**Hotel delivery robot with charging dock**

**Who and why**
- Hotels short of night staff want drinks, towels and parcels taken to rooms. Staff load the robot. It rides the lift, opens one compartment for the guest and returns to charge.
- We sell through dealers, who install and service it on site.

**What it must do**
- Carry two separate orders behind locked, self-opening doors: 10 kg in each compartment, at least 25 litres in all.
- Travel at 1 m/s or more and run 8 hours at an average 80 W.
- Fully loaded, climb and park on a 1:12 ramp, and cross 10 mm sills.
- Fit and turn round within a 560 mm circle; height at most 1,100 mm.
- Robot and dock together: at most 65 kg.

**Safety and abuse**
- Loaded, stop within 1 m from full speed on polished stone (friction 0.3).
- See people, furniture and stairs ahead.
- A 50 N push at the top must not overturn it.
- A closing door presses with at most 20 N at its free edge.
- The emergency stop takes a 200 N blow; a door's free edge takes 100 N downward.
- A spilt 330 ml drink stays in its compartment.
- Staff can open the doors and push the robot away when it has shut down.

**Environment and standards**
- Indoors, on carpet, tile and stone; wiped daily.
- Stop switch to IEC 60947-5-1, in a 22.3 mm hole. Mains inlet IEC 60320 C14, 230 V.
- Housings round battery and mains parts: UL 94 V-0.

**Service**
- A dealer changes the battery in 15 minutes with hand tools, the robot standing on its wheels.

**Business**
- 2,000 a year.
- Factory cost at most €3,500, dock included.
- We are a robot builder with sheet-metal work and hand assembly. Tooling money covers moulds for plastics, but no dies for metal parts.

# The design

**What the floor and the shift demand**

I budget 55 kg with the dock, so about 52.5 kg for the robot and 72.5 kg loaded, or 711 N. A 1:12 ramp then pulls with 711 × 0.083 = 59 N. Eight hours at 80 W take 640 Wh.

**1. Turning inside its own outline**

The base is round, 500 mm across, with two driven wheels on its middle line and two casters at each end. An axle 130 mm behind the middle of a 560 mm body would sweep a radius of 280 + 130 = 410 mm, and break the limit.

Each wheel is a bought 200 mm hub motor with encoder and brake. It saves a gearbox, a coupling and their fitting, which serves the cost aim. Two give 2 × 6.5 / 0.1 = 130 N rated and 200 N peak. At 1.2 m/s they turn at 115 of their 200 rpm. Their 5 N m spring-set brakes hold 100 N against the ramp's 59 N.

**2. Grip without a wobbling tower**

Six rigid wheels would leave the driven ones hanging over a dip, so these are sprung. Separate springs lose: the casters, only 140 mm apart, would steady the body sideways. With 285 N on the tyres, the empty robot leaves 230 N on the casters, and 230 × 70 / 980 = 16 N at the top would rock it.

Instead both wheel carriers are pinned to one 15 mm shaft, and rise together. Now the 380 mm track helps: (285 × 190 + 230 × 70) / 980 = 72 N. Two springs of 245 N, at 36 mm of the arm's 88 mm, put 200 N on the tyres; the axle's weight adds 85 N. Rubber buffers end the travel at 15 mm each way, and two dampers calm it.

The casters stand as far out as their swivel circle allows: 175 + 60 = 235 mm, just inside the skirt.

**3. Stopping on stone**

The arms trail, with the pivot 55 mm above the floor, so braking takes about 0.6 N off the tyres for each newton. At friction 0.3 that leaves 0.3 × 285 / 1.18 = 72 N, or 1 m/s². From 1.2 m/s the stop takes 0.72 m, and 0.1 s of delay adds 0.12 m. Two cliff sensors look at the floor about 0.97 m ahead of the front casters.

**4. A battery that leaves by the front**

The 25.6 V, 30 Ah pack holds 768 Wh, or 691 Wh down to its 10% cut-off. On the bottom plate it would sit lowest, but the front casters would bar its way out. It lies on a plate over the caster bridges, 112 mm higher, which raises the centre of mass by 7 × 112 / 52.5 = 15 mm. I accept that for the quick change. The front shell comes off after four screws, and two keepers free the pack.

**5. Seeing through the structure**

A laser scanner on the cap would look over bags and footrests. It sits at the front between deck and cabin floor, and sees 270 degrees through a slot 317 to 347 mm high. The cabin stands on six spacers, all inside the scanner's blind sector, behind a V-shaped baffle. Depth cameras in the belt and the side pods cover the floor nearby.

**6. Doors that shut on foam but not on fingers**

An upward flap on the lower compartment would cover the upper one. A roller shutter needs guides and storage where the load should go. Side-hinged doors lose no room, so the flared skin is drawn with straight upright corners for their edges.

Squeezing the seal by a third takes about 14 N, or 2.1 N m at the hinge. The gearmotor, limited to 1.6 N m, couldn't do that directly. Its 20 mm crank and link gain 2.3-fold as the door shuts: 3.6 N m, or 12 N at the free edge, 313 mm out. A tolerance ring slips at 2.5 to 4.5 N m, below the gears' 7 N m, when somebody forces the door. Cords behind the rear hatch lift the bolts without power, and a lip on each door's free edge takes the pull.

**7. A stop made to be struck**

A red paddle slides on two 5 mm pins in 33 mm bushes, so a blow on its corner doesn't jam it. Four posts land on the steel bracket after 4 mm, before the switch bottoms. The bracket's top bears on the back plate. If that holds firm, 200 N bends the bracket with 3.8 N m at the switch hole: 75 MPa.

**8. Moulds where people touch, sheet where they don't**

A die-cast chassis needs a die, which the brief rules out. The frame is laser-cut sheet and sawn aluminium bar. The sheet is steel low down, where weight steadies the robot, and mostly aluminium above. The skins are mostly ABS, 2.5 to 3 mm thick, V-0 round the base and dock; the cap is PC-ABS. The skirt is a half ring used twice, and the belt lenses are flipped top to bottom, so each pair needs one mould.

**Making**
- Bottom plate, bridges: S235, 4 mm, laser-cut; bridges bent; painted.
- Deck, cabin floor, shelves, back plate: 5052 aluminium, laser-cut and bent where needed. Clinch nuts serve where sheet is too thin for a thread.
- Carriers: 20 mm 6061 plate, laser-cut, axle seats milled.
- Posts, pillars, blocks: bar, sawn and drilled in jigs.
- Hinge ears, arms, cranks: S355, laser-cut, bores reamed.
- Skins, liners, lenses: injection moulded with draft.
- Seals, pads: die-cut foam.
- Bought: hub motors, casters, dampers, battery, computer, scanner, cameras, screen, door gearmotors, locks, charger.

**Cables**
- Wheel leads leave the axles in loops that follow the suspension.
- One trunk rises up the back plate to the cabin board. No wire crosses a door hinge.

**Assembly**
1. Build the swing axle on the bench; screw it to the bottom plate.
2. Add casters, bridges, pillars, springs and dampers.
3. Fit driver, battery plate, computer and chassis board, then skirts and deck.
4. Slide in the battery; close the base.
5. Add the cabin frame; slide in shelves with their door drives.
6. Fit surround, doors, side shells, liners and back plate.
7. Finish with stop, cap, rear shell and hatches. Build the dock apart.

**Check against the brief**
- Payload, 2 × 10 kg: met in the floor shelves. 98 N at the middle of the 303 mm span is 7.4 N m, or 16 MPa over the shelf's full width, where 5052-H32 bears at least 130 before it yields. The whole cabin is to be tested.
- Two locked, self-opening doors: met, each with its own motor and bolt.
- Volume: met, about 31 litres.
- Speed: met, 1.2 m/s.
- Run time: met with a new pack, 691 / 80 = 8.6 h. The margin goes once the pack has lost 7% of its capacity. That stays open: either a larger pack goes in, or the buyer agrees to a new one at that point, which is still to be asked.
- Ramp: met, 130 N rated, 100 N of brake and, on an even slope, at least 72 N of grip at friction 0.3, against 59 N. Downhill that leaves 13 N for braking, or 4 m from 1.2 m/s, so the dealer marks ramps on the robot's map, and the controller keeps to 0.3 m/s down them: 0.3² / (2 × 13 / 72.5) = 0.25 m, and 0.03 m of delay. A tenth less grip would more than halve those 13 N and take the stop to 0.6 m, so the speed is to be tested on a polished ramp.
- 10 mm sill: to be tested. It needs about 150 N; peak thrust is 200 N, but at friction 0.4 grip is also only 150 N. At 0.3 it is 0.3 × 285 / 0.82 = 104 N, too little from a standstill, so the controller takes sills at a run wherever scanner and cameras see the way free, even between door posts, where it otherwise creeps; the speed is to be tested.
- Circle: met, 550 mm over the cabin's lower rear corners. Height: met, 986 mm.
- Mass: met on the 55 kg estimate.
- Stop: 0.84 m calculated; to be tested.
- Seeing people, furniture and stairs: to be tested. The safety edge gives only 2 mm, enough at 0.05 m/s; above that, scanner and cameras must do the work. So they must at the front left, 47 degrees off straight ahead: the door lips reach 251 mm out there and the edge 252 mm, so a tall flat wall meets the lips before the edge has closed.
- 50 N push: missed. Two casters lift from 230 × 140 / 980 = 33 N, and overturning takes at most 515 × 140 / 980 = 74 N, less once the robot leans. Less spring load would steady it but cost grip. Fixed glides under the front and rear rims must catch the lean. Their height, clear of sills and ramps, is to be worked out, and so is their mount: there the bottom plate's rim hangs on a neck only 14 mm wide between the casters.
- Door force: 12 N calculated; a moving door to be tested.
- 200 N on the stop: to be tested. The bracket's 75 MPa counts on the 2 mm back plate, which may give way.
- 100 N on a door: ears met at about 130 MPa, against S355's yield of 355; the whole door to be tested.
- Spill: missed in a hard stop on floors with friction 0.4 or more, otherwise to be tested. The 20 mm sill holds about 1.5 litres standing level, if the foam gasket at the liner's rim is tight. Nose-down on a 1:12 ramp, a 7.5 mm sill would hold only about 0.08 litre, and the rest would reach the door's open-cell foam; 20 mm hold 0.08 × (20 / 7.5)² = 0.57 litre. At friction 0.3 a nearly empty robot can brake at 72 / 52.5 = 1.4 m/s², which tilts the drink like a 1:7 slope. There the sill holds 0.57 × 7 / 12 = 0.33 litre, with nothing left for a wave, so a hard stop is to be tested before the sill's mould is cut. At friction 0.4 it can brake at 0.4 × 285 / 1.24 / 52.5 = 1.8 m/s², like a 1:5.6 slope, and the sill holds only 0.57 × 5.6 / 12 = 0.27 litre; the rest reaches the door's foam. So the sill must rise past 20 × √(0.33 / 0.27) = 22 mm, and further for the wave and for floors with more grip. The sill leaves openings about 195 and 130 mm high.
- Pushing it away when shut down: met. The pack's reserve lifts the brakes, but not with the pack removed. They draw 0.8 A of its 2 A, so the 77 Wh left at the cut-off last 77 / (25.6 × 0.8) = 3.8 h.
- Opening the doors when shut down: to be tested. Cords lift the bolts, but the tolerance ring resists with up to 4.5 × 2.3 / 0.313 = 33 N at the free edge, where a smooth skin gives no hold. So each door has a moulded lip there, 52 mm high, which reaches 18 mm past the edge for the fingertips.
- Stop switch: the 22.3 mm hole is met, but IEC 60947-5-1 isn't shown; the maker's certificate must cover the switch with its cross-drilled plunger. Inlet: met with a bought IEC 60320 C14 unit for 250 V.
- V-0: met with grades that are V-0 at 1.5 mm, the housings' thinnest wall. Plain PC or acrylic wouldn't be V-0 in the housings' small windows, so both are of a smoked polycarbonate chosen to pass infrared and to be V-0 at their thickness, 1.8 and 2 mm.
- Battery change in 15 minutes: to be tested.
- Carpet and daily wiping: to be tested.
- Cost: not costed, so the €3,500 isn't shown. Bought units, made parts and assembly, dock included, have to be priced at 2,000 a year before release.

**Not yet in the model below**
- Release waits for the glides, for a cure of the spill in a hard stop, for the test of the ramp speed, and for the costing.
- The run at sills can be settled in trials.

design.py (build123d, millimetres) builds the pieces and their assembly, and ends with product, the parts list, where each made piece names the folder of its shop programs. Its other words: bodies: what moves as one, the first standing still; joins: how the copies of a body hold; joints: a tree, each at 0 in the pose drawn; stops: copies that meet at the end of a range; loops: pins that close a linkage; rolls: how it runs on the floor; springs: their two ends; cables: drawn only; order: each copy with the way it comes from, and how far; show: about six seconds of the product at work; along: threaded on before the wire is fixed; carries: the load of its use; yearly: how many are made in a year; spec: the ratings, loads, sizes and flows of such a product; drives: what moves each axis; tools: tool points with their payload; harnesses: wires and cables with their ends, holds and runs, cut to length. Part 1 of 5:

FILE: design.py
import functools
import math

from build123d import *

# The robot faces -x and its left side is -y. Shells are built where they stand; repeated pieces round their own origin.

WALL = 3  # moulded shells
DRAFT = 0.7  # usual draft, degrees
SEAM = 0.5  # gap between two shells
COVE = WALL / 2  # radius in the inside corners of mouldings
SHUT_OFF = 3.5  # degrees at which the halves of a mould shut on each other

# Base
BASE_R, BASE_Z, CREASE_Z = 250, 58, 267
BASE_TOP, BASE_TOP_R = 367, 236
BASE_SEAM = 0.15  # the drum's halves end this far from its middle, and meet in a hairline
STRIPE_Z, STRIPE_H, STRIPE_DEPTH = 75, 16, 1.5
EDGE_T = 3.5  # the stripe is the bumper, a ribbon safety edge of this thickness
SLOT_Z0, SLOT_Z1, SLOT_END, SLOT_FLARE = 317, 347, 50, 16
LIP_R, COLLAR_LIP_R = 231, 228
COLLAR_RIDGE = 1.7  # the mould parts on it, this far inside the skin
SKIRT_R, SKIRT_TOP, SKIRT_FLANGE_R = 243, 62, 236
SKIRT_SCREW_R, SKIRT_SCREW_ANGLES, SKIRT_HOLE = 222, (-60, 0, 60), 5.2
SKIRT_LIGHT_Z, SKIRT_LIGHT_ARC = 43, 106
LIGHT_POST_R, LIGHT_POST_ANGLES, SKIRT_LEDS = 237, (5, 17, 31, 51), 27
HATCHES = {"rear": (148, 128, 303, (-95, 95)), "flap": (47, 316, 366, ())}  # half width, bottom, top, hooks
LEDGE, HOOK_LENGTH, HOOK_W = 6, 13, 12
HOOK_T, BARB = 1.6, 0.7
FLAP_LIP, FLAP_SCOOP = (6, 3), (26, 9)  # the ledge under the red paddle: reach, height; the finger scoop: half width, height
MAGNET_D, MAGNET_T, MAGNET_ZS = 8, 3, (332, 350)
WINDOW_HALF, WINDOW_Z, WINDOW_H = 68, 180, 30
SOCKET_Z, SOCKET_X = 144, 243
CONTACT_THREAD, SLEEVE_D = (7, 8.5), 6  # tapped and drilled depth, and the sleeve under a ring terminal
CONTACT_ZS, CONTACT_L = (95, 118), 30
CONTACT_H, CONTACT_DEPTH, CONTACT_PITCH = 8, 12, 18
CONTACT_PROUD = 0.5  # the plates stand out of the skin, so that a dock pin that only half covers one still bears on it
CONTACT_X = BASE_R + CONTACT_PROUD - CONTACT_DEPTH
SHELL_TABS, COLLAR_TABS = [(196, 110), (36, 222)], [(176, 130), (16, 220)]  # screws near the middle and at the end
TAB_EDGE, TAB_SEAT = 8, 20  # round a tab's screw, and how far beyond it the tab lies on its plate
SEAM_RIB_ZS, SEAM_RIB_LAP, SEAM_RIB_STEP = (95, 165, 235, 290), 8, 4
SHELL_SCREW_X, SHELL_SCREW_Y, SHELL_SCREW_Z = 230, 60, 135  # behind the rear hatch
PEG_Z, PEG_D, PEG_L, PEG_HOLE, PEG_WALL = 122, 7, 8, 8, 1.5  # the front shell's pegs

# Chassis
PLATE_Z, PLATE_T, PLATE_R = 29, 4, 234
PLATE_TOP = PLATE_Z + PLATE_T
DECK_Z, DECK_R, FLOOR_Z, FLOOR_R = 310, 236, 349, 229
DECK_TOP, FLOOR_TOP = DECK_Z + PLATE_T, FLOOR_Z + PLATE_T
WHEEL_R, WHEEL_W, WHEEL_Y, WHEEL_SLOT = 100, 50, 190, 96
AXLE_D, AXLE_FLATS, AXLE_FLATS_L, AXLE_END = 15, 13, 32, 62
SWING_X, SWING_Z, SWING_D, CROSS_PIN_D, CROSS_PIN_L = -88, 55, 15, 5, 32
DROOP, BUMP = 9.5, 10.5  # degrees of swing, for 15 mm down and up at the wheels
CARRIER_Y, CARRIER_T, CARRIER_EYE, CARRIER_PLAY = 145, 20, 14, 0.3
CARRIER_TOP, AXLE_SLOT_W, AXLE_SLOT_DEPTH = 106, 15.2, 12.5
CLAMP_X, CLAMP_L, CLAMP_W, CLAMP_T = 16, 50, 25, 8
BUSH_D, BUSH_FLANGE = 17, 1
PIVOT_BLOCK_L, PIVOT_BLOCK_W, PIVOT_BLOCK_H, PIVOT_BLOCK_PITCH = 44, 15, 35, 30
PIVOT_BLOCK_Y = CARRIER_Y - CARRIER_T / 2 - CARRIER_PLAY - BUSH_FLANGE - PIVOT_BLOCK_W / 2
BLOCK_Z, BLOCK_W, BLOCK_T, BLOCK_POST_XS, BLOCK_POST_FLATS = 150, 30, 12, (-112, 72), 12
SEAT_Z, SEAT_T, SEAT_SPIGOT, SEAT_THREAD = 74, 3, (18.5, 6), (9, 12)
SPRING_X, SPRING_D, SPRING_WIRE, SPRING_L = -52, 25, 3, BLOCK_Z - SEAT_Z - 2 * SEAT_T
BUFFER_X, BUFFER_D, BUFFER_H, BUFFER_STUD = 30, 20, 15, 6
DAMPER_X, DAMPER_Y, DAMPER_D, DAMPER_ZS = -40, 125, 12, (64, BLOCK_Z + BLOCK_T / 2)
DAMPER_PIN_D, DAMPER_EYES, DAMPER_THREAD = 6, (20, 10), 12  # the eyes' widths are their screws' shoulders
CASTER_X, CASTER_Y, CASTER_H = 160, 70, 102
CASTER_R, TRAIL, CASTER_PITCH = 40, 20, 46
BRIDGE_X0, BRIDGE_X1, BRIDGE_HALF, BRIDGE_TOP = 84, 218, 139, CASTER_H + PLATE_T
LEG_X0, LEG_X1, FOOT_Y, FOOT_TOP = 121, 186, 172, PLATE_TOP + PLATE_T
BAR, BAR_PLAY, PILLAR_X, PILLAR_Y = 16, 0.15, 135, 160  # the play lies at each side of a tray or shelf
DOWEL_D, DOWEL_L, DOWEL_AT, DOWEL_DEPTH = 3, 10, (5, 5), 6.5
DOWEL_SEAT, DOWEL_CLEAR = 2.98, 3.1
END_THREAD, END_DRILL = 15, 18
BATTERY_X, BATTERY_L, BATTERY_W, BATTERY_H = -141, 216, 148, 116  # its front face, and its size
BAY_Z, BAY_T, BAY_PLAY, BAY_WINDOW = 145, 2, 1, (-45, 60, -55, 55)
BAY_FEET, BAY_SCREW_Y, BAY_LEG_HALF = (-170, 94), 25, 36
PAD_T, PAD_GAP, PAD_Z = 6, 4, BAY_Z + 15
STRAP_X0, STRAP_X1, STRAP_FEET, STRAP_SCREW_Y = BATTERY_X + 6, 45, (-120, 0), 90
STRAP_HALF, STRAP_TOP = BATTERY_W / 2 + BAY_PLAY + BAY_T, BAY_Z + BATTERY_H + BAY_PLAY + BAY_T
KEEPER_Y, KEEPER_W, KEEPER_T, KEEPER_TONGUE, KEEPER_SCREW_Z = 55, 24, 3, 14, STRAP_TOP + 12
SERVO_X, ROUTER_X, ROUTER_Z, ROUTER_EAR, ROUTER_EAR_T = 12, -100, 215, 33, 4
TRAY_Z, TRAY_SCREW_ZS, STANDOFF_L, BOARD_T = 175, (161, 148), 8, 1.6
LIDAR_X, LIDAR_PITCH = -188, 56
CLIFF_X, CLIFF_Y, CLIFF_SPLAY, CLIFF_REAR_X, CLIFF_EYE = -121, 70, 9, 206, 10
BRACKETS = {"cliff": (20, 12), "camera": (30, 34)}  # degrees that the unit looks down, and its place up the leaf
BRACKET_T, BRACKET_W, BRACKET_SCREW_X, BRACKET_PITCH = 2, 42, 13, 30
COMPUTER_X, COMPUTER_LIFT, RAIL_T, UNIT_EAR_Y, RECEIVER_X = 154, 6, 2.5, 81, 205
SPACER_D, SPACERS = 16, [(x, s * y) for x, y in ((-95, 45), (70, 190), (150, 122)) for s in (-1, 1)]
BAFFLE_X, BAFFLE_NOSE, BAFFLE_WING, BAFFLE_T = -150, 32, 196, 3
MOUNT_H, TRAY_TIE = 4.5, (-20, 114)
TRUNK_X, TRUNK_Y, SWITCH_X, SWITCH_T = 196, 62, 210, 3
TRUNK_HOLE, CORD_HOLE = 38, 8  # in the deck, for grommets
STOP_Z, STOP_STROKE, BUTTON_Z, BUTTON_Y = 400, 4, 341, 20
GUIDE_Y, GUIDE_D, GUIDE_PIN_L, GUIDE_HEAD = 26, 5, 50, 8
GUIDE_THREAD, GUIDE_PITCH, GUIDE_THREAD_L = 8, 1, 25
PADDLE_POSTS = [(28, -16), (18, 22)]  # from the switch's axis

# Cabin skin: height, reach to the front, reach to the rear, half width, x of the rear seam
CABIN = [(360, 235, 235, 235, 178), (410, 219, 226, 225, 178), (460, 201, 215, 214, 178), (555, 179, 200, 196, 178),
         (660, 170, 192, 187, 178), (790, 169, 196, 193, 184), (900, 170, 200, 200, 190), (970, 171, 202, 204.5, 193)]
CORNER, BACK_HALF = 164, 153  # the skin passes through -x = |y| = CORNER at every height: the door edges are straight
RIM_Z, KNEE_X, RIM_SLOPE = 958, 65, 0.225
BELT_Z, BELT_H, BELT_DEPTH = 660, 23, 4.5
BUCKLE_L, BUCKLE_H, BUCKLE_BEVEL = 88, 46, 5
LIGHT_LEAD_Y, LENS_GATE_Y = 56, 82
BACK_X, BACK_Z, BACK_TOP_X = 177, 455, 195
BACK_LEAN, BACK_DRAFT = 4, 2
PANEL_HALF, PANEL_Z0, PANEL_Z1, PANEL_LAP, PANEL_BEVEL = 131, 482, 935, 8, 2
BACK_SCREWS = ((205, 478), (192, 771))
PADDLE_HALF, PADDLE_TOP_HALF, PADDLE_TOP = 45, 29, 436
PADDLE_X0, PADDLE_X1, PLUNGER_D, PLUNGER_L = 219, 242, 12, 23
PADDLE_PIN_D, PADDLE_PIN_L, PADDLE_PIN_AT, PUNCH_HOLE = 3, 16, 18, 4  # the pin through paddle and plunger

# Cap
CAP_BAND, CROWN_Z, CROWN_HALF, BROW_X = 8, 985, 112, -88
BROW_Z, CROWN_X0, CROWN_X1, CROWN_R = 936, 62, 146, 8
BROW = [(0.07, 919), (0.18, 927), (0.33, 934), (0.52, 938), (0.75, 938.5), (1, BROW_Z)]  # share of the way from rim to crown, height in front
HOUSING, HOUSING_R, HOUSING_EDGE, HOUSING_FLARE = (146, 232), 14, 4.5, 22  # the screen's housing: top, corners, edge radius, degrees
SCREEN_X, SCREEN_Z, SCREEN_TILT = -22, 966, 14  # the middle of the housing's top
SCREEN_L, SCREEN_W, GLASS_T, GLASS_RISE = 118, 204, 1.5, 1.2
BEZEL_W, BEZEL_LAP, BEZEL_H, BEZEL_BEVEL = 10.5, 2.5, 3.2, 63  # beyond the glass, over it, high, degrees
SCREEN_FRAME, SCREEN_DEPTH = (130, 214), 22  # a 9 inch panel, lies in this frame under the cap
SCREEN_PITCH, SCREEN_EAR_DROP = (80, 254), 20
SKY_X, SKY_D, GRILLE_X, GRILLE_Y = 114, 56, 103, -130
PATCH = (-52, 0, -178, -130)
CAP_BRACKET_Z, CAP_BOSSES, CAP_SCREW_Y, CAP_SCREW_Z = 948, [(x, y) for x in (85, 135) for y in (-70, 70)], 115, 933
CAP_SLIDE, CAP_HOOK_T, CAP_HOOK_SCREWS = 10, 3, (26, 48)
TAB_HALF, TAB_LOW_HALF, TAB_Z, TAB_ARCH_Z = 64, 53, 880, 889

# Pods: height off the shell, half width, centre of the round bottom, top edge
POD = [(0, 69.2, -16, 68.2), (2, 69, -16, 68), (4.5, 60, -20, 65), (10, 54, -23, 56), (36, 48.6, -26.6, 18.4),
       (39.4, 47.9, -27, 12.5), (41.3, 46.8, -27.5, 6.5), (42, 45, -28, 0)]
POD_X, POD_Y, POD_Z = -13, 198, 860
POD_LEAN, POD_WALL = 3.7, 2.5
POD_GAP, POD_GAP_TOP, POD_LENS = (12, 34), -3, (39, 27, 46, 0.32)
POD_SCREW_U, POD_SCREW_V, POD_POST, POD_BOARD_U = 36, 3, 13, 23
POD_BOARD_V, POD_BOARD_W, POD_GATE_V = 15, 14.5, 10
POD_CAMERA_V, POD_CAMERA_U, POD_CAMERA_TURN = -31, 24, 35  # it looks down and forward, at the floor ahead of the base

# Cabin frame and doors
DECKS = {"lower": (394, 636), "upper": (690, 867)}  # top of the floor shelf, underside of the roof shelf
DOOR_HALF, DOOR_Z0, DOOR_Z1 = 166, 383, 877
DOOR_PEAK, DOOR_GAP, DOOR_WALL = 894, 2.5, 2.5
# The lip on each door's free edge: its plan, and how far its ends lie from the belt's middle
GRIP, GRIP_RISES = [(-164.8, -160), (-172.5, -183, 1), (-170, -184, 1), (-162, -165)], (20, 72)
SIDE_EDGE = DOOR_HALF + 3  # the door seams lie 3 further out, so that a door on plain pivots clears the side shell
POST_XS, POST_Y, POST_TOP, SHELF_T = (-110, 118), 160, 912, 3
SHELF_FLANGE, SHELF_HOLE, SHELF_BACK_Y = 17, 10, 100
POST_TOP_THREAD, NOTCH_Z, BUSHING_D, PLUG_D = (8, 11), 893, 12.7, 10
SIDE_SCREW_ZS, JAMB_SCREW_ZS = (440, 570, 810), (420, 595, 828)
JAMB_X, PANEL_X, PANEL_T, MOUTH_HALF = -138, -150, 3, 135
MOUTH_R, MOUTH_DROP, MOUTH_SILL = 18, 24, 22.5  # the sill stands 20 mm over the liner's floor, and holds a spilt drink
SEAL_W, SEAL_T, SEAL_X = 5, 4, -144.3  # the shut door squeezes the foam by a third
LINER_HALF, LINER_WALL, LINER_BACK = 146, 2.5, 168
LINER_X, LINER_DROP, LINER_SCREW_Y, SPRUE_D = -133, 17, 110, 4.5
COVER_X, COVER_HALF, COVER_DRAFT, COVER_POSTS = -26, 124, SHUT_OFF, [(-118, 36), (-60, 112)]  # in each liner's ceiling
HAND_HOLE = (-83, -31, -54, 54)  # in the roof shelf, over that cover
RELEASE_Y, RELEASE_RISE, PULL_X, PULL_YS, PULL_Z, PULL_D = -114, 27, 182, (-104, -90), 280, 24  # the bolts' release cords
GASKET_T = 3  # the liner's rim squeezes it by a third
REST_PIN_L, REST_PIN_X, REST_PIN_PROUD = 16, 5, 9
HINGE, DOOR_SWING, EYE_R, PIVOT_D = (-159.5, 147), 100, 5, 5
PIVOT_L, PIVOT_SEAT, PIVOT_BUSH_D = 16, 4.98, 7
EAR_T, EAR_ANGLE, STOP_PIN_ANGLE = 4, -55, 80
GUARD_R, GUARD_ARC, GUARD_DROP, KNUCKLE_ARC = 20.7, 74, 28, 75
EAR_SCREWS = [(-125, 128.5), (-102, 128.5)]
ARM_T, ARM_W, ARM_R = 10, 11, 4.5
ARM_PLAY, ARM_SCREW_YS, STRIKE_DROPS = 1, (85, 105), (32, 46)
LEVER, LEVER_ANGLE, MOTOR = 18, 55, (-116, 86)
CRANK, CRANK_ANGLE, BOLT = 20, 128, (-122, -110)
SHAFT_D, SHAFT_L, SHAFT_FLAT, SHAFT_PLAY = 8, 14, 3, 0.05
DRUM_D, JOURNAL_D, JOURNAL_L, JOURNAL_BUSH_D = 16, 12, 5, 14
YOKE_T, YOKE_DROP, YOKE_HOLES = 4, 10, [(10, -27), (10, 27)]
SENSOR, SENSOR_HOLES, STRIKE_YS = (-118, -86), [(-10, 0), (10, 0)], (-11, 31)
CRANK_T, CRANK_BORE, LINK_T, SHOULDER_L = 8, 18, 3, 4
MOTOR_HOLES, LOCK_HOLES, DOOR_BOSS_Y = [(x, y) for x in (-10, 32) for y in (-14, 14)], [(14, -10), (14, 10)], 126
CAMERA_X, CABIN_BOARD_X = -128, 22
BOARDS = {"chassis": (100, 180, 3), "cabin": (100, 140, 3), "dock": (60, 90, 2)}  # length, width, rows of screws
BOARD_EDGE = 5

# Dock
DOCK_X0, DOCK_X1, DOCK_HALF = 318, 446, 105
DOCK_H, DOCK_R, DOCK_WINDOW_HALF = 390, 55, 55
NOSE_X, NOSE_HALF, NOSE_Z0, NOSE_Z1 = 266, 45, 72, 141
TARGET_HALF, TARGET_Z0, TARGET_Z1 = 80, 228, 352
TARGET_DEPTH, INLET_X, INLET_Z = 16, 376, 85
BEACON_PITCH, BEACON_SLIT, BEACON_HALF, BEACON_H = 13, 3, 28, 22  # behind the dark window
DOCK_SCREWS, CHARGER_Z, CHARGER_EAR = [(y, z) for z, half in ((26, 66), (370, 50)) for y in (-half, half)], 240, 86
DOCK_Z, DOCK_FEET = 2.75, ((432, 3), (346, 4.5))  # the front feet are taller by the draft of the floor

ADD, CUT, KEEP = Mode.ADD, Mode.SUBTRACT, Mode.INTERSECT
UP, DOWN, FRONT, REAR, LEFT, RIGHT = (0, 0, 1), (0, 0, -1), (-1, 0, 0), (1, 0, 0), (0, -1, 0), (0, 1, 0)
BOTH = (-1, 1)
STANDING = (Align.CENTER, Align.CENTER, Align.MIN)


def tan(angle):
    return math.tan(math.radians(angle))


def polar(r, angle, centre=(0, 0)):
    return centre[0] + r * math.cos(math.radians(angle)), centre[1] + r * math.sin(math.radians(angle))


def square(pitch_u, pitch_v, centre=(0, 0)):
    return [(centre[0] + a * pitch_u / 2, centre[1] + b * pitch_v / 2) for a in BOTH for b in BOTH]


def both_sides(points):
    return [(x, s * y) for x, y in points for s in BOTH]


def level(z):
    return Plane.XY.offset(z)


def across(x):
    return Plane.YZ.offset(x)


def lengthwise(y):
    return Plane.XZ.offset(-y)


def rectangle(u0, u1, v0, v1, r=0):
    return [(u0, v0, r), (u1, v0, r), (u1, v1, r), (u0, v1, r)]


def outline(points, plane=Plane.XY):
    """A sketch through corners (u, v) or (u, v, radius)."""
    corners, ends = [Vector(*p[:2]) for p in points], []
    with BuildSketch(plane) as sketch:
        with BuildLine():
            for k, (point, at) in enumerate(zip(points, corners)):
                a, b = (corners[k - 1] - at).normalized(), (corners[(k + 1) % len(points)] - at).normalized()
                r, half = point[2] if len(point) > 2 else 0, math.radians(a.get_angle(b)) / 2
                ends.append((at + a * r / math.tan(half), at + b * r / math.tan(half)))
                if r:
                    ThreePointArc(ends[k][0], at + (a + b).normalized() * (r / math.sin(half) - r), ends[k][1])
            for k in range(len(points)):
                if (ends[k - 1][1] - ends[k][0]).length > 1e-6:
                    Line(ends[k - 1][1], ends[k][0])
        make_face()
    return sketch.sketch


def grown(points, by):
    """An anticlockwise outline with each side moved outward."""
    corners, out = [Vector(*p[:2]) for p in points], []
    for k, (point, at) in enumerate(zip(points, corners)):
        a, b = (at - corners[k - 1]).normalized(), (corners[(k + 1) % len(points)] - at).normalized()
        moved = at + Vector(a.Y + b.Y, -a.X - b.X) * by / (1 + a.dot(b))
        r = point[2] if len(point) > 2 else 0
        out.append((moved.X, moved.Y, r and max(r + math.copysign(1, a.cross(b).Z) * by, 0.5)))
    return out


def folded(path, t, r):
    """The section of a sheet whose middle follows the path, with inner bend radius r."""
    corners, sides = [Vector(*p) for p in path], ([], [])
    ways = [(b - a).normalized() for a, b in zip(corners, corners[1:])]
    for at, a, b in zip(corners, [ways[0], *ways], [*ways, ways[-1]]):
        for side, s in zip(sides, (1, -1)):
            moved, turn = at + Vector(a.Y + b.Y, -a.X - b.X) * s * t / 2 / (1 + a.dot(b)), s * a.cross(b).Z
            side.append((moved.X, moved.Y, 0 if abs(turn) < 1e-9 else r + t * (turn > 0)))
    return sides[0] + sides[1][::-1]


def slab(plane, points, length, mode=ADD):
    extrude(outline(points, plane), length, dir=plane.z_dir, mode=mode)


def taper(plane, points, length, draft=DRAFT, mode=ADD):
    """An extrusion that narrows away from its plane; a negative draft widens it."""
    loft([outline(points, plane), outline(grown(points, -abs(length) * tan(draft)), plane.offset(length))], ruled=True, mode=mode)


def block(x0, x1, y0, y1, z0, z1, mode=ADD):
    with Locations(((x0 + x1) / 2, (y0 + y1) / 2, (z0 + z1) / 2)):
        Box(abs(x1 - x0), abs(y1 - y0), abs(z1 - z0), mode=mode)


def rounds(places, way, d, length, draft=0, mode=ADD):
    """Cylinders from each place along the way; with a draft they widen."""
    with Locations(*[Plane(at, z_dir=way) for at in places]):
        if draft:
            Cone(d / 2, d / 2 + length * tan(draft), length, align=STANDING, mode=mode)
        else:
            Cylinder(d / 2, length, align=STANDING, mode=mode)


def holes(places, way, d, depth, draft=0):
    rounds(places, way, d, depth, draft, CUT)


def blind_threads(places, way, d, thread, drill):
    holes(places, way, d, thread)
    holes(places, way, d - PITCH[d], drill)


def countersinks(places, way, head, hole, depth):
    holes(places, way, hole, depth)
    holes(places, way, head, (head - hole) / 2, -45)


def turned(points, arc=360, mode=ADD):
    """A profile (radius, z) revolved about z, evenly to both sides of +x."""
    revolve(outline(points, Plane.XZ.rotated((0, 0, -arc / 2 if arc < 360 else 90))), Axis.Z, arc, mode=mode)


def on(z, points):
    return [(x, y, z) for x, y in points]


def at_x(x, points):
    return [(x, y, z) for y, z in points]


def board_holes(name):
    length, width, rows = BOARDS[name]
    return [(s * (length / 2 - BOARD_EDGE), (width - 2 * BOARD_EDGE) * (k / (rows - 1) - 0.5)) for s in BOTH for k in range(rows)]


PITCH = {3: 0.5, 4: 0.7, 5: 0.8, 6: 1, GUIDE_THREAD: GUIDE_PITCH}
CLEAR = {3: 3.4, 4: 4.5, 5: 5.5, 6: 6.6}
CLINCH = {3: 4.2, 4: 5.4, 6: 8.7}  # holes for self-clinching nuts and standoffs
PILOT, BOSS_D, TAPPING_CLEAR = 2.8, 7.5, 4  # for 3.5 mm thread-forming screws
LEVER_PIN, CRANK_PIN = polar(LEVER, LEVER_ANGLE, HINGE), polar(CRANK, CRANK_ANGLE, MOTOR)
LINK_L = math.dist(LEVER_PIN, CRANK_PIN)
LINK_ANGLE = math.degrees(math.atan2(LEVER_PIN[1] - CRANK_PIN[1], LEVER_PIN[0] - CRANK_PIN[0]))
STOP_PIN = polar((EYE_R + PIVOT_D / 2) / math.sin(math.radians(STOP_PIN_ANGLE - DOOR_SWING - EAR_ANGLE)), STOP_PIN_ANGLE, HINGE)
ARM_SINK = SHELF_T - BUSH_FLANGE  # the hinge arm's underside below the top of its floor shelf
ARM_UNDER = ARM_T + ARM_PLAY - ARM_SINK  # the drive arm's underside below its roof shelf
CAP_HOOK_Z = POST_TOP + (SHOULDER_L - CAP_HOOK_T) / 2
CAP_HOOK_BOSSES = [(POST_XS[0] + x, s * POST_Y) for s in BOTH for x in CAP_HOOK_SCREWS]
BUSHING_Z = (DECKS["lower"][1] + DECKS["upper"][0]) / 2
WAIST = next(row for row in CABIN if row[0] == BELT_Z)
BRIDGE_SCREWS = [(CASTER_X, s * (BRIDGE_HALF + 15)) for s in BOTH]
BLOCK_POSTS = [(x, s * CARRIER_Y) for s in BOTH for x in BLOCK_POST_XS]
PIVOT_BLOCK_SCREWS = square(PIVOT_BLOCK_PITCH, 2 * PIVOT_BLOCK_Y, (SWING_X, 0))
PILLARS = square(2 * PILLAR_X, 2 * PILLAR_Y)
CASTERS = square(2 * CASTER_X, 2 * CASTER_Y)
PROPS = [(0, s * CARRIER_Y) for s in BOTH]
POSTS = [(x, s * POST_Y) for x in POST_XS for s in BOTH]
BAY_SCREWS = both_sides([(x, BAY_SCREW_Y) for x in BAY_FEET])
STRAP_SCREWS = both_sides([(x, STRAP_SCREW_Y) for x in STRAP_FEET])
BAY_STOP_X = BATTERY_X + BATTERY_L + PAD_GAP
SERVO_SCREWS = both_sides([(SERVO_X, UNIT_EAR_Y)])
ROUTER_FACE = Plane((ROUTER_X, STRAP_HALF, ROUTER_Z), x_dir=REAR, z_dir=RIGHT)
ROUTER_HOLES = both_sides([(0, ROUTER_EAR)])
SHELL_TAB_SCREWS = both_sides([(-x, y) for x, y in SHELL_TABS] + SHELL_TABS[:1])
COLLAR_SCREWS = both_sides([(-x, y) for x, y in COLLAR_TABS])
GUIDES = [(s * GUIDE_Y, STOP_Z) for s in BOTH]
COVER_SCREWS = both_sides(COVER_POSTS)
MOTOR_SCREWS = [(MOTOR[0] + x, MOTOR[1] + y) for x, y in MOTOR_HOLES]
BUSHINGS = [(0, BUSHING_Z), *[(RELEASE_Y, roof + RELEASE_RISE) for _, roof in DECKS.values()]]
SKIRT_SCREWS = [polar(SKIRT_SCREW_R, a + turn) for turn in (0, 180) for a in SKIRT_SCREW_ANGLES]
BRACKET_HOLES = [(0, s * BRACKET_PITCH / 2) for s in BOTH]
BRACKET_SCREWS = [(BRACKET_SCREW_X, y) for _, y in BRACKET_HOLES]
CLIFF_SCREWS = [(CLIFF_REAR_X, y) for _, y in BRACKET_HOLES]
YOKE_SCREWS = [(MOTOR[0] + x, MOTOR[1] + y) for x, y in YOKE_HOLES]
SWITCH_SCREWS = [(SWITCH_X + 12, y) for y in (-25, 25)]
SHELF_SCREW_ZS = [z for floor, roof in DECKS.values() for z in (floor - SHELF_T - SHELF_HOLE, roof + SHELF_T + SHELF_HOLE)]
REST_PIN_ZS = [z - DOWEL_D / 2 for floor, roof in DECKS.values() for z in (floor - SHELF_T - SHELF_FLANGE, roof)]
BACK_FACE = Plane((BACK_TOP_X, 0, RIM_Z), x_dir=RIGHT, z_dir=(1, 0, tan(BACK_LEAN)))
SCREEN_SLOPE = tan(SCREEN_TILT)
SCREEN_FACE = Plane((SCREEN_X, 0, SCREEN_Z), x_dir=(1, 0, SCREEN_SLOPE), z_dir=(-SCREEN_SLOPE, 0, 1))
SCREEN_EARS = [(x, y, SCREEN_Z + (x - SCREEN_X) * SCREEN_SLOPE - SCREEN_EAR_DROP) for x, y in square(*SCREEN_PITCH, (SCREEN_X, 0))]
POD_FACES = {s: Plane((POD_X, s * POD_Y, POD_Z), x_dir=(-s, 0, 0), z_dir=(0, s, -tan(POD_LEAN))) for s in BOTH}
POD_SEATS = {s: Plane(POD_FACES[s].location * Location((0, POD_CAMERA_V, 0), (0, 0, s * POD_CAMERA_TURN))) for s in BOTH}


# ---------------------------------------------------------------- base skin

def base_radius(z):
    return BASE_R - max(z - CREASE_Z, 0) * (BASE_R - BASE_TOP_R) / (BASE_TOP - CREASE_Z)


def base_line(inset, bottom, top):
    """The base's wall from bottom to top, with the step that seats the stripe."""
    r, z0, z1 = BASE_R - inset, STRIPE_Z - STRIPE_H / 2 - inset / 2, STRIPE_Z + STRIPE_H / 2 + inset / 2
    ease, cove = 0.3 + inset / 2, 0 if inset else STRIPE_DEPTH / 2
    return [(r, bottom), (r, z0 - ease), (r - STRIPE_DEPTH, z0, cove), (r - STRIPE_DEPTH, z1, cove), (r, z1 + ease), (r, CREASE_Z),
            (base_radius(top) - inset, top)]


@functools.cache
def base_body(inset):
    with BuildPart() as body:
        turned([(0, 0), *base_line(inset, 0, BASE_TOP + 50), (0, BASE_TOP + 50)])
    return body.part


def base_patch(points, outer, inner):
    """The layer of the base's skin between two insets, inside an outline seen from +x."""
    with BuildPart() as patch:
        slab(across(BASE_R / 2), points, BASE_R)
        add(base_body(outer), mode=KEEP)
        add(base_body(inner), mode=CUT)
    return patch.part


def hatch_outline(name):
    half, z0, z1, _ = HATCHES[name]
    low, high = (8, 2) if name == "flap" else (14, 14)
    return [(-half, z0, low), (half, z0, low), (half, z1, high), (-half, z1, high)]


def hooks_of(name):
    """Each snap hook of a hatch: x of its catch, y, z of the opening's edge, and 1 at the top or -1 at the bottom."""
    _, z0, z1, ys = HATCHES[name]
    return [(math.sqrt((base_radius(z) - WALL) ** 2 - y * y) - HOOK_LENGTH, y, z, s) for y in ys
            for z, s in ((z0 + LEDGE, -1), (z1 - LEDGE, 1))]


def hatch_seat(name):
    """The ledge, opening and catches for a hatch."""
    add(base_patch(grown(hatch_outline(name), 1), WALL - 1, WALL + 2))
    add(base_patch(grown(hatch_outline(name), 0), -1, WALL), mode=CUT)
    add(base_patch(grown(hatch_outline(name), -LEDGE), -1, 3 * WALL), mode=CUT)
    if hooks_of(name):
        with BuildPart() as catches:
            for x, y, z, s in hooks_of(name):
                taper(across(x), rectangle(y - HOOK_W / 2, y + HOOK_W / 2, *sorted((z + s * 0.25, z + s * 2.25))), HOOK_LENGTH + 4, -DRAFT)
            add(base_body(WALL + 1), mode=KEEP)
        add(catches.part)


def shell_tabs(tabs, z, wall):
    """Tabs that reach in from the wall, each for one screw; one at the end of the half ring is a web along it. wall: where they end in it."""
    with BuildPart() as webs:
        for x, y in tabs:
            outer, length = (BASE_R, 90) if y > x else (y + TAB_EDGE, 34)
            for s in BOTH:
                taper(across(x - TAB_EDGE), rectangle(*sorted((s * (y - TAB_EDGE), s * outer)), z + 0.3, z + 3), length, -0.55)
        turned([(0, wall[0][1]), *wall, (0, wall[-1][1])], mode=KEEP)
    add(webs.part)


def seam_ribs(rise):
    """Ribs that reach across the side seams, behind the other shell's wall: neither edge can move in or out without the other."""
    with BuildPart() as ribs:
        for z in (height + rise for height in SEAM_RIB_ZS):
            r = base_radius(z + 1) - WALL - 0.2
            lead_in = [(-SEAM_RIB_LAP - 1, r - 2), (-SEAM_RIB_LAP / 2, r), (BASE_SEAM, r), (BASE_SEAM, r + 9), (-SEAM_RIB_LAP - 1, r + 9)]
            for s in BOTH:
                taper(across(-SEAM_RIB_LAP), rectangle(*sorted((s * (r - 5), s * (r + 3))), z - 0.7, z + 0.7), 70, -0.55)
                slab(level(z - 3), [(x, s * y) for x, y in lead_in], 6, CUT)
        add(base_body(WALL / 2), mode=KEEP)
    add(ribs.part)


def shell_wells():
    """Two screw wells on the hatch's lower ledge, which reach the caster bridge."""
    places = [(SHELL_SCREW_X, s * SHELL_SCREW_Y, SHELL_SCREW_Z) for s in BOTH]
    with BuildPart() as bosses:
        rounds(places, REAR, 13, 20, DRAFT)
        add(base_body(WALL), mode=KEEP)
    add(bosses.part)
    holes([(x + WALL, y, z) for x, y, z in places], REAR, 8.5, 20, DRAFT)
    holes(places, REAR, CLEAR[4], WALL)


def shell_pegs():
    """Two hollow pegs enter the caster bridge's ears, and a rib on each bears on its ear and takes a bump."""
    with BuildPart() as pegs:
        tips = [(SHELL_SCREW_X - PEG_L, s * SHELL_SCREW_Y, PEG_Z) for s in BOTH]
        rounds(tips, REAR, PEG_D, 30, DRAFT)
        chamfer(pegs.edges().group_by(Axis.X)[0], 0.8)
        for _, y, z in tips:
            taper(across(SHELL_SCREW_X), rectangle(y - PEG_D, y + PEG_D, z - PEG_WALL / 2, z + PEG_WALL / 2), 20, -DRAFT)
        holes(tips, REAR, PEG_D - 2 * PEG_WALL, 30, -0.55)
        add(base_body(WALL / 2), mode=KEEP)
    add(pegs.part)


def edge_socket_way():
    taper(across(BASE_R - 8), rectangle(-5, 5, STRIPE_Z - 4, STRIPE_Z + 4, 1), 10, -DRAFT, CUT)


def make_front_base_shell(drilled=True):
    """One smooth skin, built toward +x and turned round when placed. With its four screws in the slot out, it slides off and bares the battery."""
    with BuildPart() as shell:
        lip = [(LIP_R, SLOT_Z0 + 3), (LIP_R, SLOT_Z0)]
        haunch = (base_radius(SLOT_Z0 - WALL) - WALL - COVE, SLOT_Z0 - WALL + 0.1)
        turned([*base_line(0, BASE_Z, SLOT_Z0 - 1), *lip, haunch, *base_line(WALL, BASE_Z, SLOT_Z0 - 3.5 - COVE)[::-1]], 180)
        block(-1, BASE_SEAM, -BASE_R, BASE_R, 0, BASE_TOP, CUT)
        shell_pegs()
        edge_socket_way()
        middle = base_radius(DECK_TOP) - WALL / 2
        shell_tabs(SHELL_TABS, DECK_TOP, [(middle, DECK_Z), (middle, SLOT_Z0 - 2), (LIP_R, SLOT_Z0 + 2)])
        seam_ribs(0)
        if drilled:
            holes(on(DECK_TOP, both_sides(SHELL_TABS)), UP, CLEAR[4], 5)
    return shell.part


def contact_outline(z):
    return rectangle(-CONTACT_L / 2, CONTACT_L / 2, z - CONTACT_H / 2, z + CONTACT_H / 2)


def slot_ends(lip, mode, depths=(-0.5, 1.5)):
    """Both ends of the lidar's slot, which flare outward as the lips of the front shell and the collar do; with a lip, their walls."""
    for s in BOTH:
        sections = []
        for k in depths:
            low, high, end = SLOT_Z0 + 3 - 4 * k - lip, SLOT_Z1 - 2 + 4 * k + lip, SLOT_END + SLOT_FLARE * (k + 2 if lip else k)
            draft, r = (-0.7 if lip else 0.7), 8 + 3 * k + lip
            sections.append(outline([(-10, low), (end, low + draft, r), (end, high - draft, r), (-10, high)],
                                    lengthwise(s * (LIP_R + 12 * k)).rotated((0, 0, -s))))
        loft(sections, ruled=True, mode=mode)


def make_rear_base_shell(drilled=True):
    with BuildPart() as shell:
        turned([*base_line(0, BASE_Z, BASE_TOP), *base_line(WALL, BASE_Z, BASE_TOP)[::-1]], 180)
        block(-1, BASE_SEAM, -BASE_R, BASE_R, 0, BASE_TOP, CUT)
        with BuildPart():
            slot_ends(2.6, ADD, (0, 1.5))
            block(-BASE_R, BASE_SEAM, -BASE_R - 9, BASE_R + 9, 0, BASE_TOP, CUT)
            add(base_body(WALL / 2), mode=KEEP)
        slot_ends(0, CUT)
        hatch_seat("rear")
        hatch_seat("flap")
        shell_wells()
        edge_socket_way()
        shell_tabs(SHELL_TABS[:1], DECK_TOP, base_line(WALL / 2, 0, BASE_TOP))
        seam_ribs(SEAM_RIB_STEP)
        with BuildPart(mode=Mode.PRIVATE) as cups:
            for z in CONTACT_ZS:
                taper(across(CONTACT_X - WALL), grown(contact_outline(z), 2), 14, -DRAFT)
            add(base_body(WALL / 2), mode=KEEP)
        add(cups.part)
        for z in CONTACT_ZS:
            taper(across(CONTACT_X), grown(contact_outline(z), 0.2), 14, -DRAFT, CUT)
            for s, d in zip(BOTH, (SLEEVE_D + 0.2, CLEAR[3])):
                holes([(CONTACT_X, s * CONTACT_PITCH / 2, z)], FRONT, d, WALL)
        # A lug of the ledge carries the charging socket
        slab(across(SOCKET_X), [(-13, SOCKET_Z - 14), (13, SOCKET_Z - 14), (13, SOCKET_Z + 13, 12), (-13, SOCKET_Z + 13, 12)], WALL)
        holes([(SOCKET_X, 0, SOCKET_Z)], REAR, 12.3, WALL)
        if drilled:
            holes(on(DECK_TOP, both_sides(SHELL_TABS[:1])), UP, CLEAR[4], 5)
    return shell.part


def make_collar(drilled=True):
    with BuildPart() as collar:
        low, inner = SLOT_Z1 + 1, SLOT_Z1 + 3.5
        turned([(COLLAR_LIP_R, SLOT_Z1 - 2), (base_radius(low), low), (BASE_TOP_R, BASE_TOP - 0.5), (BASE_TOP_R - COLLAR_RIDGE, BASE_TOP),
                (BASE_TOP_R - WALL, BASE_TOP - 0.3), (base_radius(inner) - WALL, inner, COVE), (COLLAR_LIP_R, SLOT_Z1 + 1)], 180)
        block(-1, BASE_SEAM, -BASE_R, BASE_R, 0, BASE_TOP, CUT)
        block(BASE_TOP_R - WALL + 0.3, BASE_TOP_R - 0.3, -4, 4, BASE_TOP - 1, BASE_TOP)  # gate land
        shell_tabs(COLLAR_TABS, FLOOR_Z - 3.3, [(COLLAR_LIP_R - 1, SLOT_Z1 - 2.4), (base_radius(inner) - 1, inner)])
        if drilled:
            holes(on(FLOOR_Z, both_sides(COLLAR_TABS)), DOWN, CLEAR[4], 5)
    return collar.part


def hatch_panel(name):
    add(base_patch(grown(hatch_outline(name), -0.8), 0, WALL))
    top = HATCHES[name][2] - LEDGE - 0.6
    holes([(0, 0, top)], UP, 2 * (base_radius(top) - WALL), 2 * LEDGE)  # upright above the hooks, for the mould's slides
    with BuildPart() as hooks:
        for x, y, z, s in hooks_of(name):
            section = [(x - 4, -HOOK_T), (x + 18, -HOOK_T - 0.3), (x + 18, -0.05), (x + 0.45, -0.25), (x - 0.75, 0.25 + BARB),
                       (x - 1.3, 0.25 + BARB), (x - 4, -0.6)]
            slab(lengthwise(y + HOOK_W / 2), [(u, z + s * v) for u, v in section], HOOK_W)
        add(base_body(WALL / 2), mode=KEEP)
    add(hooks.part)


def window_outline(half=WINDOW_HALF):
    return rectangle(-half, half, WINDOW_Z - WINDOW_H / 2, WINDOW_Z + WINDOW_H / 2, 5)


def make_rear_hatch():
    with BuildPart() as hatch:
        hatch_panel("rear")
        add(base_patch(window_outline(), -1, GLASS_T), mode=CUT)
        add(base_patch(grown(window_outline(), -4), -1, 2 * WALL), mode=CUT)
        holes([(SOCKET_X, 0, SOCKET_Z)], REAR, 21, 10)
    return hatch.part


def make_switch_flap():
    """It covers the power and push-mode buttons; two magnets hold it to their steel bracket."""
    with BuildPart() as flap:
        places = [(SWITCH_X + 0.3, 0, z) for z in MAGNET_ZS]
        rounds(places, REAR, MAGNET_D + 3, 32, DRAFT)
        holes(places, REAR, MAGNET_D + 0.15, 32, -DRAFT)
        add(base_body(WALL / 2), mode=KEEP)
        add(base_patch(grown(hatch_outline("flap"), -0.8), 0, WALL))
        foot = HATCHES["flap"][1]
        half, high = FLAP_SCOOP
        scoop = [(-half, foot - 1), (half, foot - 1), (half - 6, foot + high, 8), (6 - half, foot + high, 8)]
        add(base_patch(scoop, -1, WALL / 2), mode=CUT)
        slab(across(SWITCH_X), rectangle(-8, 8, foot - 3, foot + 3, 2), 40, CUT)  # for a fingernail
        with BuildPart():
            width, _, top, _ = HATCHES["flap"]
            taper(across(SWITCH_X + 18), rectangle(1.5 - width, width - 1.5, top - 1 - FLAP_LIP[1], top - 1, 1), 18)
            add(base_body(-FLAP_LIP[0]), mode=KEEP)
            add(base_body(1), mode=CUT)
    return flap.part


def make_rear_window():
    with BuildPart() as window:
        pane = [(y, z + 0.4 * (z < WINDOW_Z), r) for y, z, r in grown(window_outline(), -0.2)]  # room below for the gate's stub
        add(base_patch(pane, -0.3, GLASS_T))
    return window.part


def make_skirt():
    """The wall is the light's diffuser. The strip sticks to posts behind it, and shines outward."""
    with BuildPart() as skirt:
        low, inner = PLATE_Z - WALL, SKIRT_R - WALL
        turned([(SKIRT_FLANGE_R, low), (SKIRT_R - 0.6, low, 4), (SKIRT_R, SKIRT_TOP), (inner, SKIRT_TOP), (inner - 0.6, PLATE_Z + 1),
                (inner - 1.6, PLATE_Z), (SKIRT_FLANGE_R, PLATE_Z)], 179.8)
        for angle in SKIRT_SCREW_ANGLES:
            ear = [(SKIRT_SCREW_R - 9, -9, 8), (SKIRT_FLANGE_R + 2, -12), (SKIRT_FLANGE_R + 2, 12), (SKIRT_SCREW_R - 9, 9, 8)]
            slab(level(low).rotated((0, 0, angle)), ear, WALL)
        for angle in (s * a for a in LIGHT_POST_ANGLES for s in BOTH):
            taper(level(low).rotated((0, 0, angle)), rectangle(LIGHT_POST_R - 2.2, LIGHT_POST_R, -4, 4), SKIRT_LIGHT_Z + 4 - low, 0.55)
        countersinks(on(low, SKIRT_SCREWS[:3]), UP, 9, SKIRT_HOLE, WALL)
    return skirt.part


# ---------------------------------------------------------------- cabin skin

def fullness(u, v):
    """The exponent of the superellipse that passes through (u, v)."""
    low, high = 1.5, 20
    for _ in range(40):
        n = (low + high) / 2
        low, high = (n, high) if u ** n + v ** n > 1 else (low, n)
    return n


def skin_point(row, angle, inset):
    z, front, rear, half, seam = row
    c, s = polar(1, angle)
    reach, n = (rear, fullness(seam / rear, BACK_HALF / half)) if c > 0 else (front, fullness(CORNER / front, CORNER / half))
    r = (abs(c / reach) ** n + abs(s / half) ** n) ** (-1 / n)
    normal = Vector(math.copysign(abs(c / reach) ** (n - 1), c) / reach, math.copysign(abs(s / half) ** (n - 1), s) / half) * r ** n
    return Vector(r * c, r * s, z) - normal.normalized() * inset


def skin_section(row, inset):
    points = [skin_point(row, angle, inset) for angle in range(90, 450, 5)]
    return Face(Wire([Edge.make_spline(points, periodic=True, parameters=list(range(len(points) + 1)))]))


@functools.cache
def cabin_body(inset):
    with BuildPart() as body:
        loft([skin_section(row, inset) for row in CABIN])
    return body.part


@functools.cache
def waist_body(inset):
    """The waist's section as an upright prism."""
    with BuildPart() as body:
        section = skin_section(WAIST, inset)
        extrude(section.moved(Location((0, 0, -70))), 140, dir=UP)
    return body.part


def rim_height(x):
    return RIM_Z - max(KNEE_X - x, 0) * RIM_SLOPE


def seam_y(x):
    """The raised back's side wall."""
    return BACK_HALF + (BACK_X - x) * tan(BACK_DRAFT)


def trim_to_rims():
    slab(lengthwise(BASE_R), [(-BASE_R, BASE_TOP + SEAM), (BASE_R, BASE_TOP + SEAM), (BASE_R, RIM_Z), (KNEE_X, RIM_Z),
                              (-BASE_R, rim_height(-BASE_R))], 2 * BASE_R, KEEP)


def side_outline(gap=SEAM):
    """In plan, the room beyond the left seams."""
    return [(-300, -300), (300, -300), (300, -BACK_HALF - gap), (50, -BACK_HALF - gap), (-50, -SIDE_EDGE - gap), (-300, -SIDE_EDGE - gap)]


def belt_band(outer, inner, height, draft, gap=SEAM):
    """A band round the left of the waist between two insets; its edges open outward by the draft."""
    with BuildPart() as band:
        edge = [(y, height / 2 + (-y - CORNER - 20) * tan(draft)) for y in (-140, -220)]
        slab(across(-BASE_R), [(y, BELT_Z + h) for y, h in edge] + [(y, BELT_Z - h) for y, h in edge[::-1]], 2 * BASE_R)
        slab(level(0), side_outline(gap), RIM_Z, KEEP)
        add(waist_body(outer), mode=KEEP)
        add(waist_body(inner), mode=CUT)
    return band.part


@functools.cache
def make_left_side_shell():
    pod, seat = POD_FACES[-1], POD_SEATS[-1]
    with BuildPart() as shell:
        slab(level(0), side_outline(), CROWN_Z)
        trim_to_rims()
        add(cabin_body(0), mode=KEEP)
        add(cabin_body(WALL), mode=CUT)
        relief = [(-BASE_R, BASE_TOP), (HINGE[0] + 3, BASE_TOP), (HINGE[0] + 3, 420), (HINGE[0] - 3, 500), (-BASE_R, 500)]
        slab(lengthwise(0), relief, BASE_R, CUT)  # the edge is blunted where the foot of the open door comes near
        add(belt_band(WALL / 2, BELT_DEPTH + 2.5, BELT_H + 5.5, DRAFT))
        add(belt_band(-5, BELT_DEPTH, BELT_H + 1, DRAFT, -2), mode=CUT)
        with BuildPart(mode=Mode.PRIVATE) as bosses:
            places = [(x, -POST_Y - BAR / 2, z) for x in POST_XS for z in SIDE_SCREW_ZS]
            rounds(places, LEFT, BOSS_D, 50, DRAFT)
            holes(places, LEFT, PILOT, 50)
            add(cabin_body(WALL / 2), mode=KEEP)
        add(bosses.part)
        slab(seat, rectangle(-33, 33, -12, 12, 6), 5, CUT)  # the camera's flat seat
        # Posts for the pod, and ways for its screws and cables and for the belt light's socket
        rounds([pod.from_local_coords((s * POD_SCREW_U, POD_SCREW_V, POD_POST)) for s in BOTH], -pod.z_dir, BOSS_D + 0.5,
               POD_POST + WALL / 2, POD_LEAN + 1)
        holes([pod.from_local_coords((s * POD_SCREW_U, POD_SCREW_V, 5)) + Vector(0, 12, 0) for s in BOTH], LEFT, 5, 24, -DRAFT)
        holes([seat.from_local_coords((s * POD_CAMERA_U, 0, -WALL / 2)) + Vector(0, 5, 0) for s in BOTH], LEFT, 3.7, 10)
        slab(lengthwise(-POST_Y), rectangle(POD_X - 13, POD_X + 13, POD_Z - 39, POD_Z + 28, 5), 60, CUT)
        slab(lengthwise(-POST_Y), rectangle(-8, 8, BELT_Z - 4, BELT_Z + 4, 2), 60, CUT)
    return shell.part


def make_right_side_shell():
    with BuildPart() as shell:
        mirror(make_left_side_shell(), Plane.XZ)
    return shell.part


def make_side_belt_lens():
    with BuildPart() as lens:
        add(belt_band(-1, BELT_DEPTH, BELT_H - 1, -DRAFT))
        add(belt_band(1, BELT_DEPTH + 2, BELT_H - 5, -DRAFT, -2), mode=CUT)
        low = lens.part.bounding_box().min
        block(-4, 4, low.Y + 3, low.Y + BELT_DEPTH + 0.95, low.Z, low.Z + 1)  # gate land
    return lens.part


def buckle_loft(rows, mode):
    """Through ovals: the x of each, and how much it is larger than the buckle."""
    ovals = []
    for x, grow in rows:
        with BuildSketch(across(x)) as oval:
            with Locations((0, BELT_Z)):
                Ellipse(BUCKLE_L / 2 + grow, BUCKLE_H / 2 + grow)
        ovals.append(oval.sketch)
    loft(ovals, ruled=True, mode=mode)


def buckle_prism(grow, mode):
    buckle_loft([(depth - CORNER, grow + depth * tan(2)) for depth in (-20, 30)], mode)


def front_band(outer, inner, height, y0, y1, draft=1):
    with BuildPart() as band:
        edge = [(x, height / 2 + (x + CORNER) * tan(draft)) for x in (-BASE_R, JAMB_X)]
        slab(lengthwise(y1), [(x, BELT_Z - h) for x, h in edge] + [(x, BELT_Z + h) for x, h in edge[::-1]], y1 - y0)
        add(waist_body(outer), mode=KEEP)
        add(waist_body(inner), mode=CUT)
    return band.part

def make_front_belt_lens():
    with BuildPart() as lens:
        add(front_band(-1, BELT_DEPTH, BELT_H - 0.5, 0.3 - SIDE_EDGE, -BUCKLE_L / 4))
        add(front_band(1, BELT_DEPTH + 2, BELT_H - 4.5, -DOOR_HALF - 5, 0), mode=CUT)
        buckle_prism(0.3, CUT)
        low = lens.part.bounding_box().min
        block(low.X + 3, low.X + BELT_DEPTH + 0.9, -LENS_GATE_Y - 3, 3 - LENS_GATE_Y, low.Z, low.Z + 1)  # gate land
    return lens.part


def make_buckle():
    with BuildPart() as buckle:
        buckle_prism(0, ADD)
        add(waist_body(-2.6), mode=KEEP)
        buckle_loft([(-WAIST[1] - 3.8, -2 * BUCKLE_BEVEL), (10.6 - WAIST[1], 10 * BUCKLE_BEVEL)], KEEP)  # the bevel round its face
        add(waist_body(BELT_DEPTH), mode=CUT)
        with BuildPart(mode=CUT):
            buckle_prism(-2.5, ADD)
            add(waist_body(0), mode=KEEP)
    return buckle.part


def door_outline(name, half=DOOR_HALF):
    """Seen along x: the doors are notched round the buckle, the upper one also round the tab."""
    edge, notch, wide = BELT_H / 2 + DOOR_GAP, BUCKLE_H / 2 + DOOR_GAP + 7, BUCKLE_L / 2 + 2
    if name == "lower":
        return [(-DOOR_HALF, DOOR_Z0, 6), (half, DOOR_Z0, 6), (half, BELT_Z - edge, 3), (wide, BELT_Z - edge), (0, BELT_Z - notch, 85),
                (-wide, BELT_Z - edge), (-DOOR_HALF, BELT_Z - edge, 3)]
    top = [(TAB_HALF + 2, DOOR_PEAK), (TAB_LOW_HALF + 3, TAB_Z - 5)]
    corner = DOOR_Z1 - (half - DOOR_HALF) * (DOOR_PEAK - DOOR_Z1) / (DOOR_HALF - TAB_HALF - 2)
    return [(-DOOR_HALF, BELT_Z + edge, 3), (-wide, BELT_Z + edge), (0, BELT_Z + notch, 85), (wide, BELT_Z + edge),
            (half, BELT_Z + edge, 3), (half, corner, 6),
            *top, (0, TAB_ARCH_Z - 2, 120), *[(-y, z) for y, z in top[::-1]], (-DOOR_HALF, DOOR_Z1, 6)]


def door_bosses(name):
    floor, roof = DECKS[name]
    return [(s * DOOR_BOSS_Y, z) for s in BOTH for z in (floor + 60, roof - 48)]


def door_room(name, inset):
    """What lies inside a door's skin and rim; it is open at the hinge side."""
    with BuildPart() as room:
        taper(across(PANEL_X + 1), grown(door_outline(name, DOOR_HALF + 14), -inset * 0.8), -95)
        add(cabin_body(inset), mode=KEEP)
    return room.part


def door_skin(name):
    taper(across(PANEL_X), door_outline(name), -95)
    add(cabin_body(0), mode=KEEP)
    add(door_room(name, DOOR_WALL), mode=CUT)
    with BuildPart() as grip:  # fingertips pull the door open by it when the power is out
        s = 1 if name == "upper" else -1
        taper(across(-160), rectangle(-184.5, -150, *sorted(BELT_Z + s * rise for rise in GRIP_RISES), 8), -15)
        slab(level(BELT_Z - 100), GRIP, 200, KEEP)
    add(grip.part)
    with BuildPart() as bosses:
        rounds(at_x(PANEL_X, door_bosses(name)), FRONT, BOSS_D + 1, 50, DRAFT)
        holes(at_x(PANEL_X, door_bosses(name)), FRONT, 3.4, 50)
        add(cabin_body(WALL / 2), mode=KEEP)
    add(bosses.part)


def make_lower_door():
    with BuildPart() as door:
        door_skin("lower")
    return door.part


def make_upper_door():
    with BuildPart() as door:
        door_skin("upper")
    return door.part


def mouth_outline(name):
    floor, roof = DECKS[name]
    return rectangle(-MOUTH_HALF, MOUTH_HALF, floor + MOUTH_SILL, roof - MOUTH_DROP, MOUTH_R)


def surround_body(inset):
    """The cabin's front with the two door pockets sunk into it, a raised land for each seal, and the belt rail set back."""
    with BuildPart() as body:
        block(-BASE_R, POST_XS[0], -CORNER - 10, CORNER + 10, BASE_TOP - 5, RIM_Z)
        add(cabin_body(inset), mode=KEEP)
        for name in DECKS:
            pocket = [(math.copysign(CORNER + 20, p[0]), p[1]) if abs(p[0]) == DOOR_HALF else p for p in door_outline(name)]
            taper(across(JAMB_X + inset), grown(pocket, DOOR_GAP - 0.5 + inset * 0.8), -110, -DRAFT, CUT)
            taper(across(SEAL_X + inset), grown(mouth_outline(name), SEAL_W - inset * 0.8), JAMB_X - SEAL_X + 1, -2)
        with BuildPart(mode=CUT):
            block(-BASE_R, PANEL_X + 2, -BASE_R, BASE_R, BELT_Z - 40, BELT_Z + 40)
            add(waist_body(BELT_DEPTH + inset), mode=CUT)
    return body.part


def surround_plan(inset=0):
    edge = [(-BASE_R, SIDE_EDGE - (BASE_R + JAMB_X) * tan(SHUT_OFF)), (JAMB_X, SIDE_EDGE - WALL * tan(DRAFT)), (JAMB_X + WALL, SIDE_EDGE)]
    return [(x, inset - y) for x, y in edge] + [(x, y - inset) for x, y in edge[::-1]]


def make_door_surround():
    with BuildPart() as surround:
        slab(level(0), surround_plan(), CROWN_Z)
        trim_to_rims()
        add(surround_body(0), mode=KEEP)
        add(surround_body(WALL), mode=CUT)
        for name, (floor, roof) in DECKS.items():
            # Ways for the door's drive, its hinge ears, the corners of its rim and its strike
            ways = [rectangle(62, BASE_R, roof - 16, roof + 11), rectangle(118, HINGE[1] + EYE_R + 2, max(floor - 17, DOOR_Z0),
                floor - SHELF_T + 1, 1),
                    rectangle(BOLT[1] + STRIKE_YS[0] - 11, BOLT[1] + STRIKE_YS[1] + 4, roof - 9, roof - 1, 2)]
            for opening in ways:
                slab(across(JAMB_X - 1), opening, WALL + 2, CUT)
            slab(across(SEAL_X - 1), mouth_outline(name), WALL + 2, CUT)
        places = [(s * POST_Y, z) for s in BOTH for z in JAMB_SCREW_ZS]
        rounds(at_x(POST_XS[0] - BAR / 2, places), FRONT, 9, POST_XS[0] - BAR / 2 - JAMB_X - 1, DRAFT)
        countersinks(at_x(JAMB_X, places), REAR, 9, CLEAR[4], 25)
        slab(across(-BASE_R), rectangle(-24, 24, BELT_Z - 17, BELT_Z + 12, 8), 95, CUT)  # the belt camera's view
        for s in BOTH:
            slab(across(-BASE_R), rectangle(s * LIGHT_LEAD_Y - 8, s * LIGHT_LEAD_Y + 8, BELT_Z - 5, BELT_Z + 5, 2), 95, CUT)
    return surround.part


def tab_outline():
    top = rim_height(-CORNER - 9)
    return [(-TAB_HALF, top), (-TAB_LOW_HALF, TAB_Z, 3), (0, TAB_ARCH_Z + 2, 120), (TAB_LOW_HALF, TAB_Z, 3), (TAB_HALF, top)]


def make_cap_tab():
    with BuildPart() as tab:
        slab(across(-BASE_R), tab_outline(), BASE_R / 2)
        add(cabin_body(-2), mode=KEEP)
        add(cabin_body(0), mode=CUT)
    return tab.part


def paddle_outline():
    return [(-PADDLE_HALF, BASE_TOP + 2, 5), (PADDLE_HALF, BASE_TOP + 2, 5), (PADDLE_TOP_HALF, PADDLE_TOP, 20),
            (-PADDLE_TOP_HALF, PADDLE_TOP, 20)]


def panel_outline():
    """On the leaning face of the raised back."""
    return rectangle(-PANEL_HALF, PANEL_HALF, PANEL_Z0 - RIM_Z, PANEL_Z1 - RIM_Z, 3)


def back_body(inset):
    """The raised back and the apron under it."""
    with BuildPart() as body:
        x0, x1 = BACK_X - 10, BASE_R
        slab(level(0), [(x0, inset - seam_y(x0)), (x1, inset - seam_y(x1)), (x1, seam_y(x1) - inset), (x0, seam_y(x0) - inset)], RIM_Z + 50)
        face = [(BACK_TOP_X + (RIM_Z - z) * tan(BACK_LEAN) - inset / math.cos(math.radians(BACK_LEAN)), z)
                for z in (BACK_Z + inset + 1, RIM_Z + 50)]
        slab(lengthwise(BASE_R), [(x0, BACK_Z + inset - 1), (*face[0], 5 - inset), face[1], (x0, RIM_Z + 50)], 2 * BASE_R, KEEP)
        if inset:
            fillet([edge for edge in body.edges() if edge.length > RIM_Z - BACK_Z and edge.center().X > BACK_X], COVE)
        with BuildPart():
            block(x0, x1, -BASE_R, BASE_R, BASE_TOP - 5, BACK_Z + inset + 1.5)
            add(cabin_body(inset), mode=KEEP)
    return body.part


def back_screw_places():
    """Through the sides of the raised back: the place under each head, and the way out."""
    return [((x, s * seam_y(x), z), (tan(BACK_DRAFT), s, 0)) for s in BOTH for x, z in BACK_SCREWS]
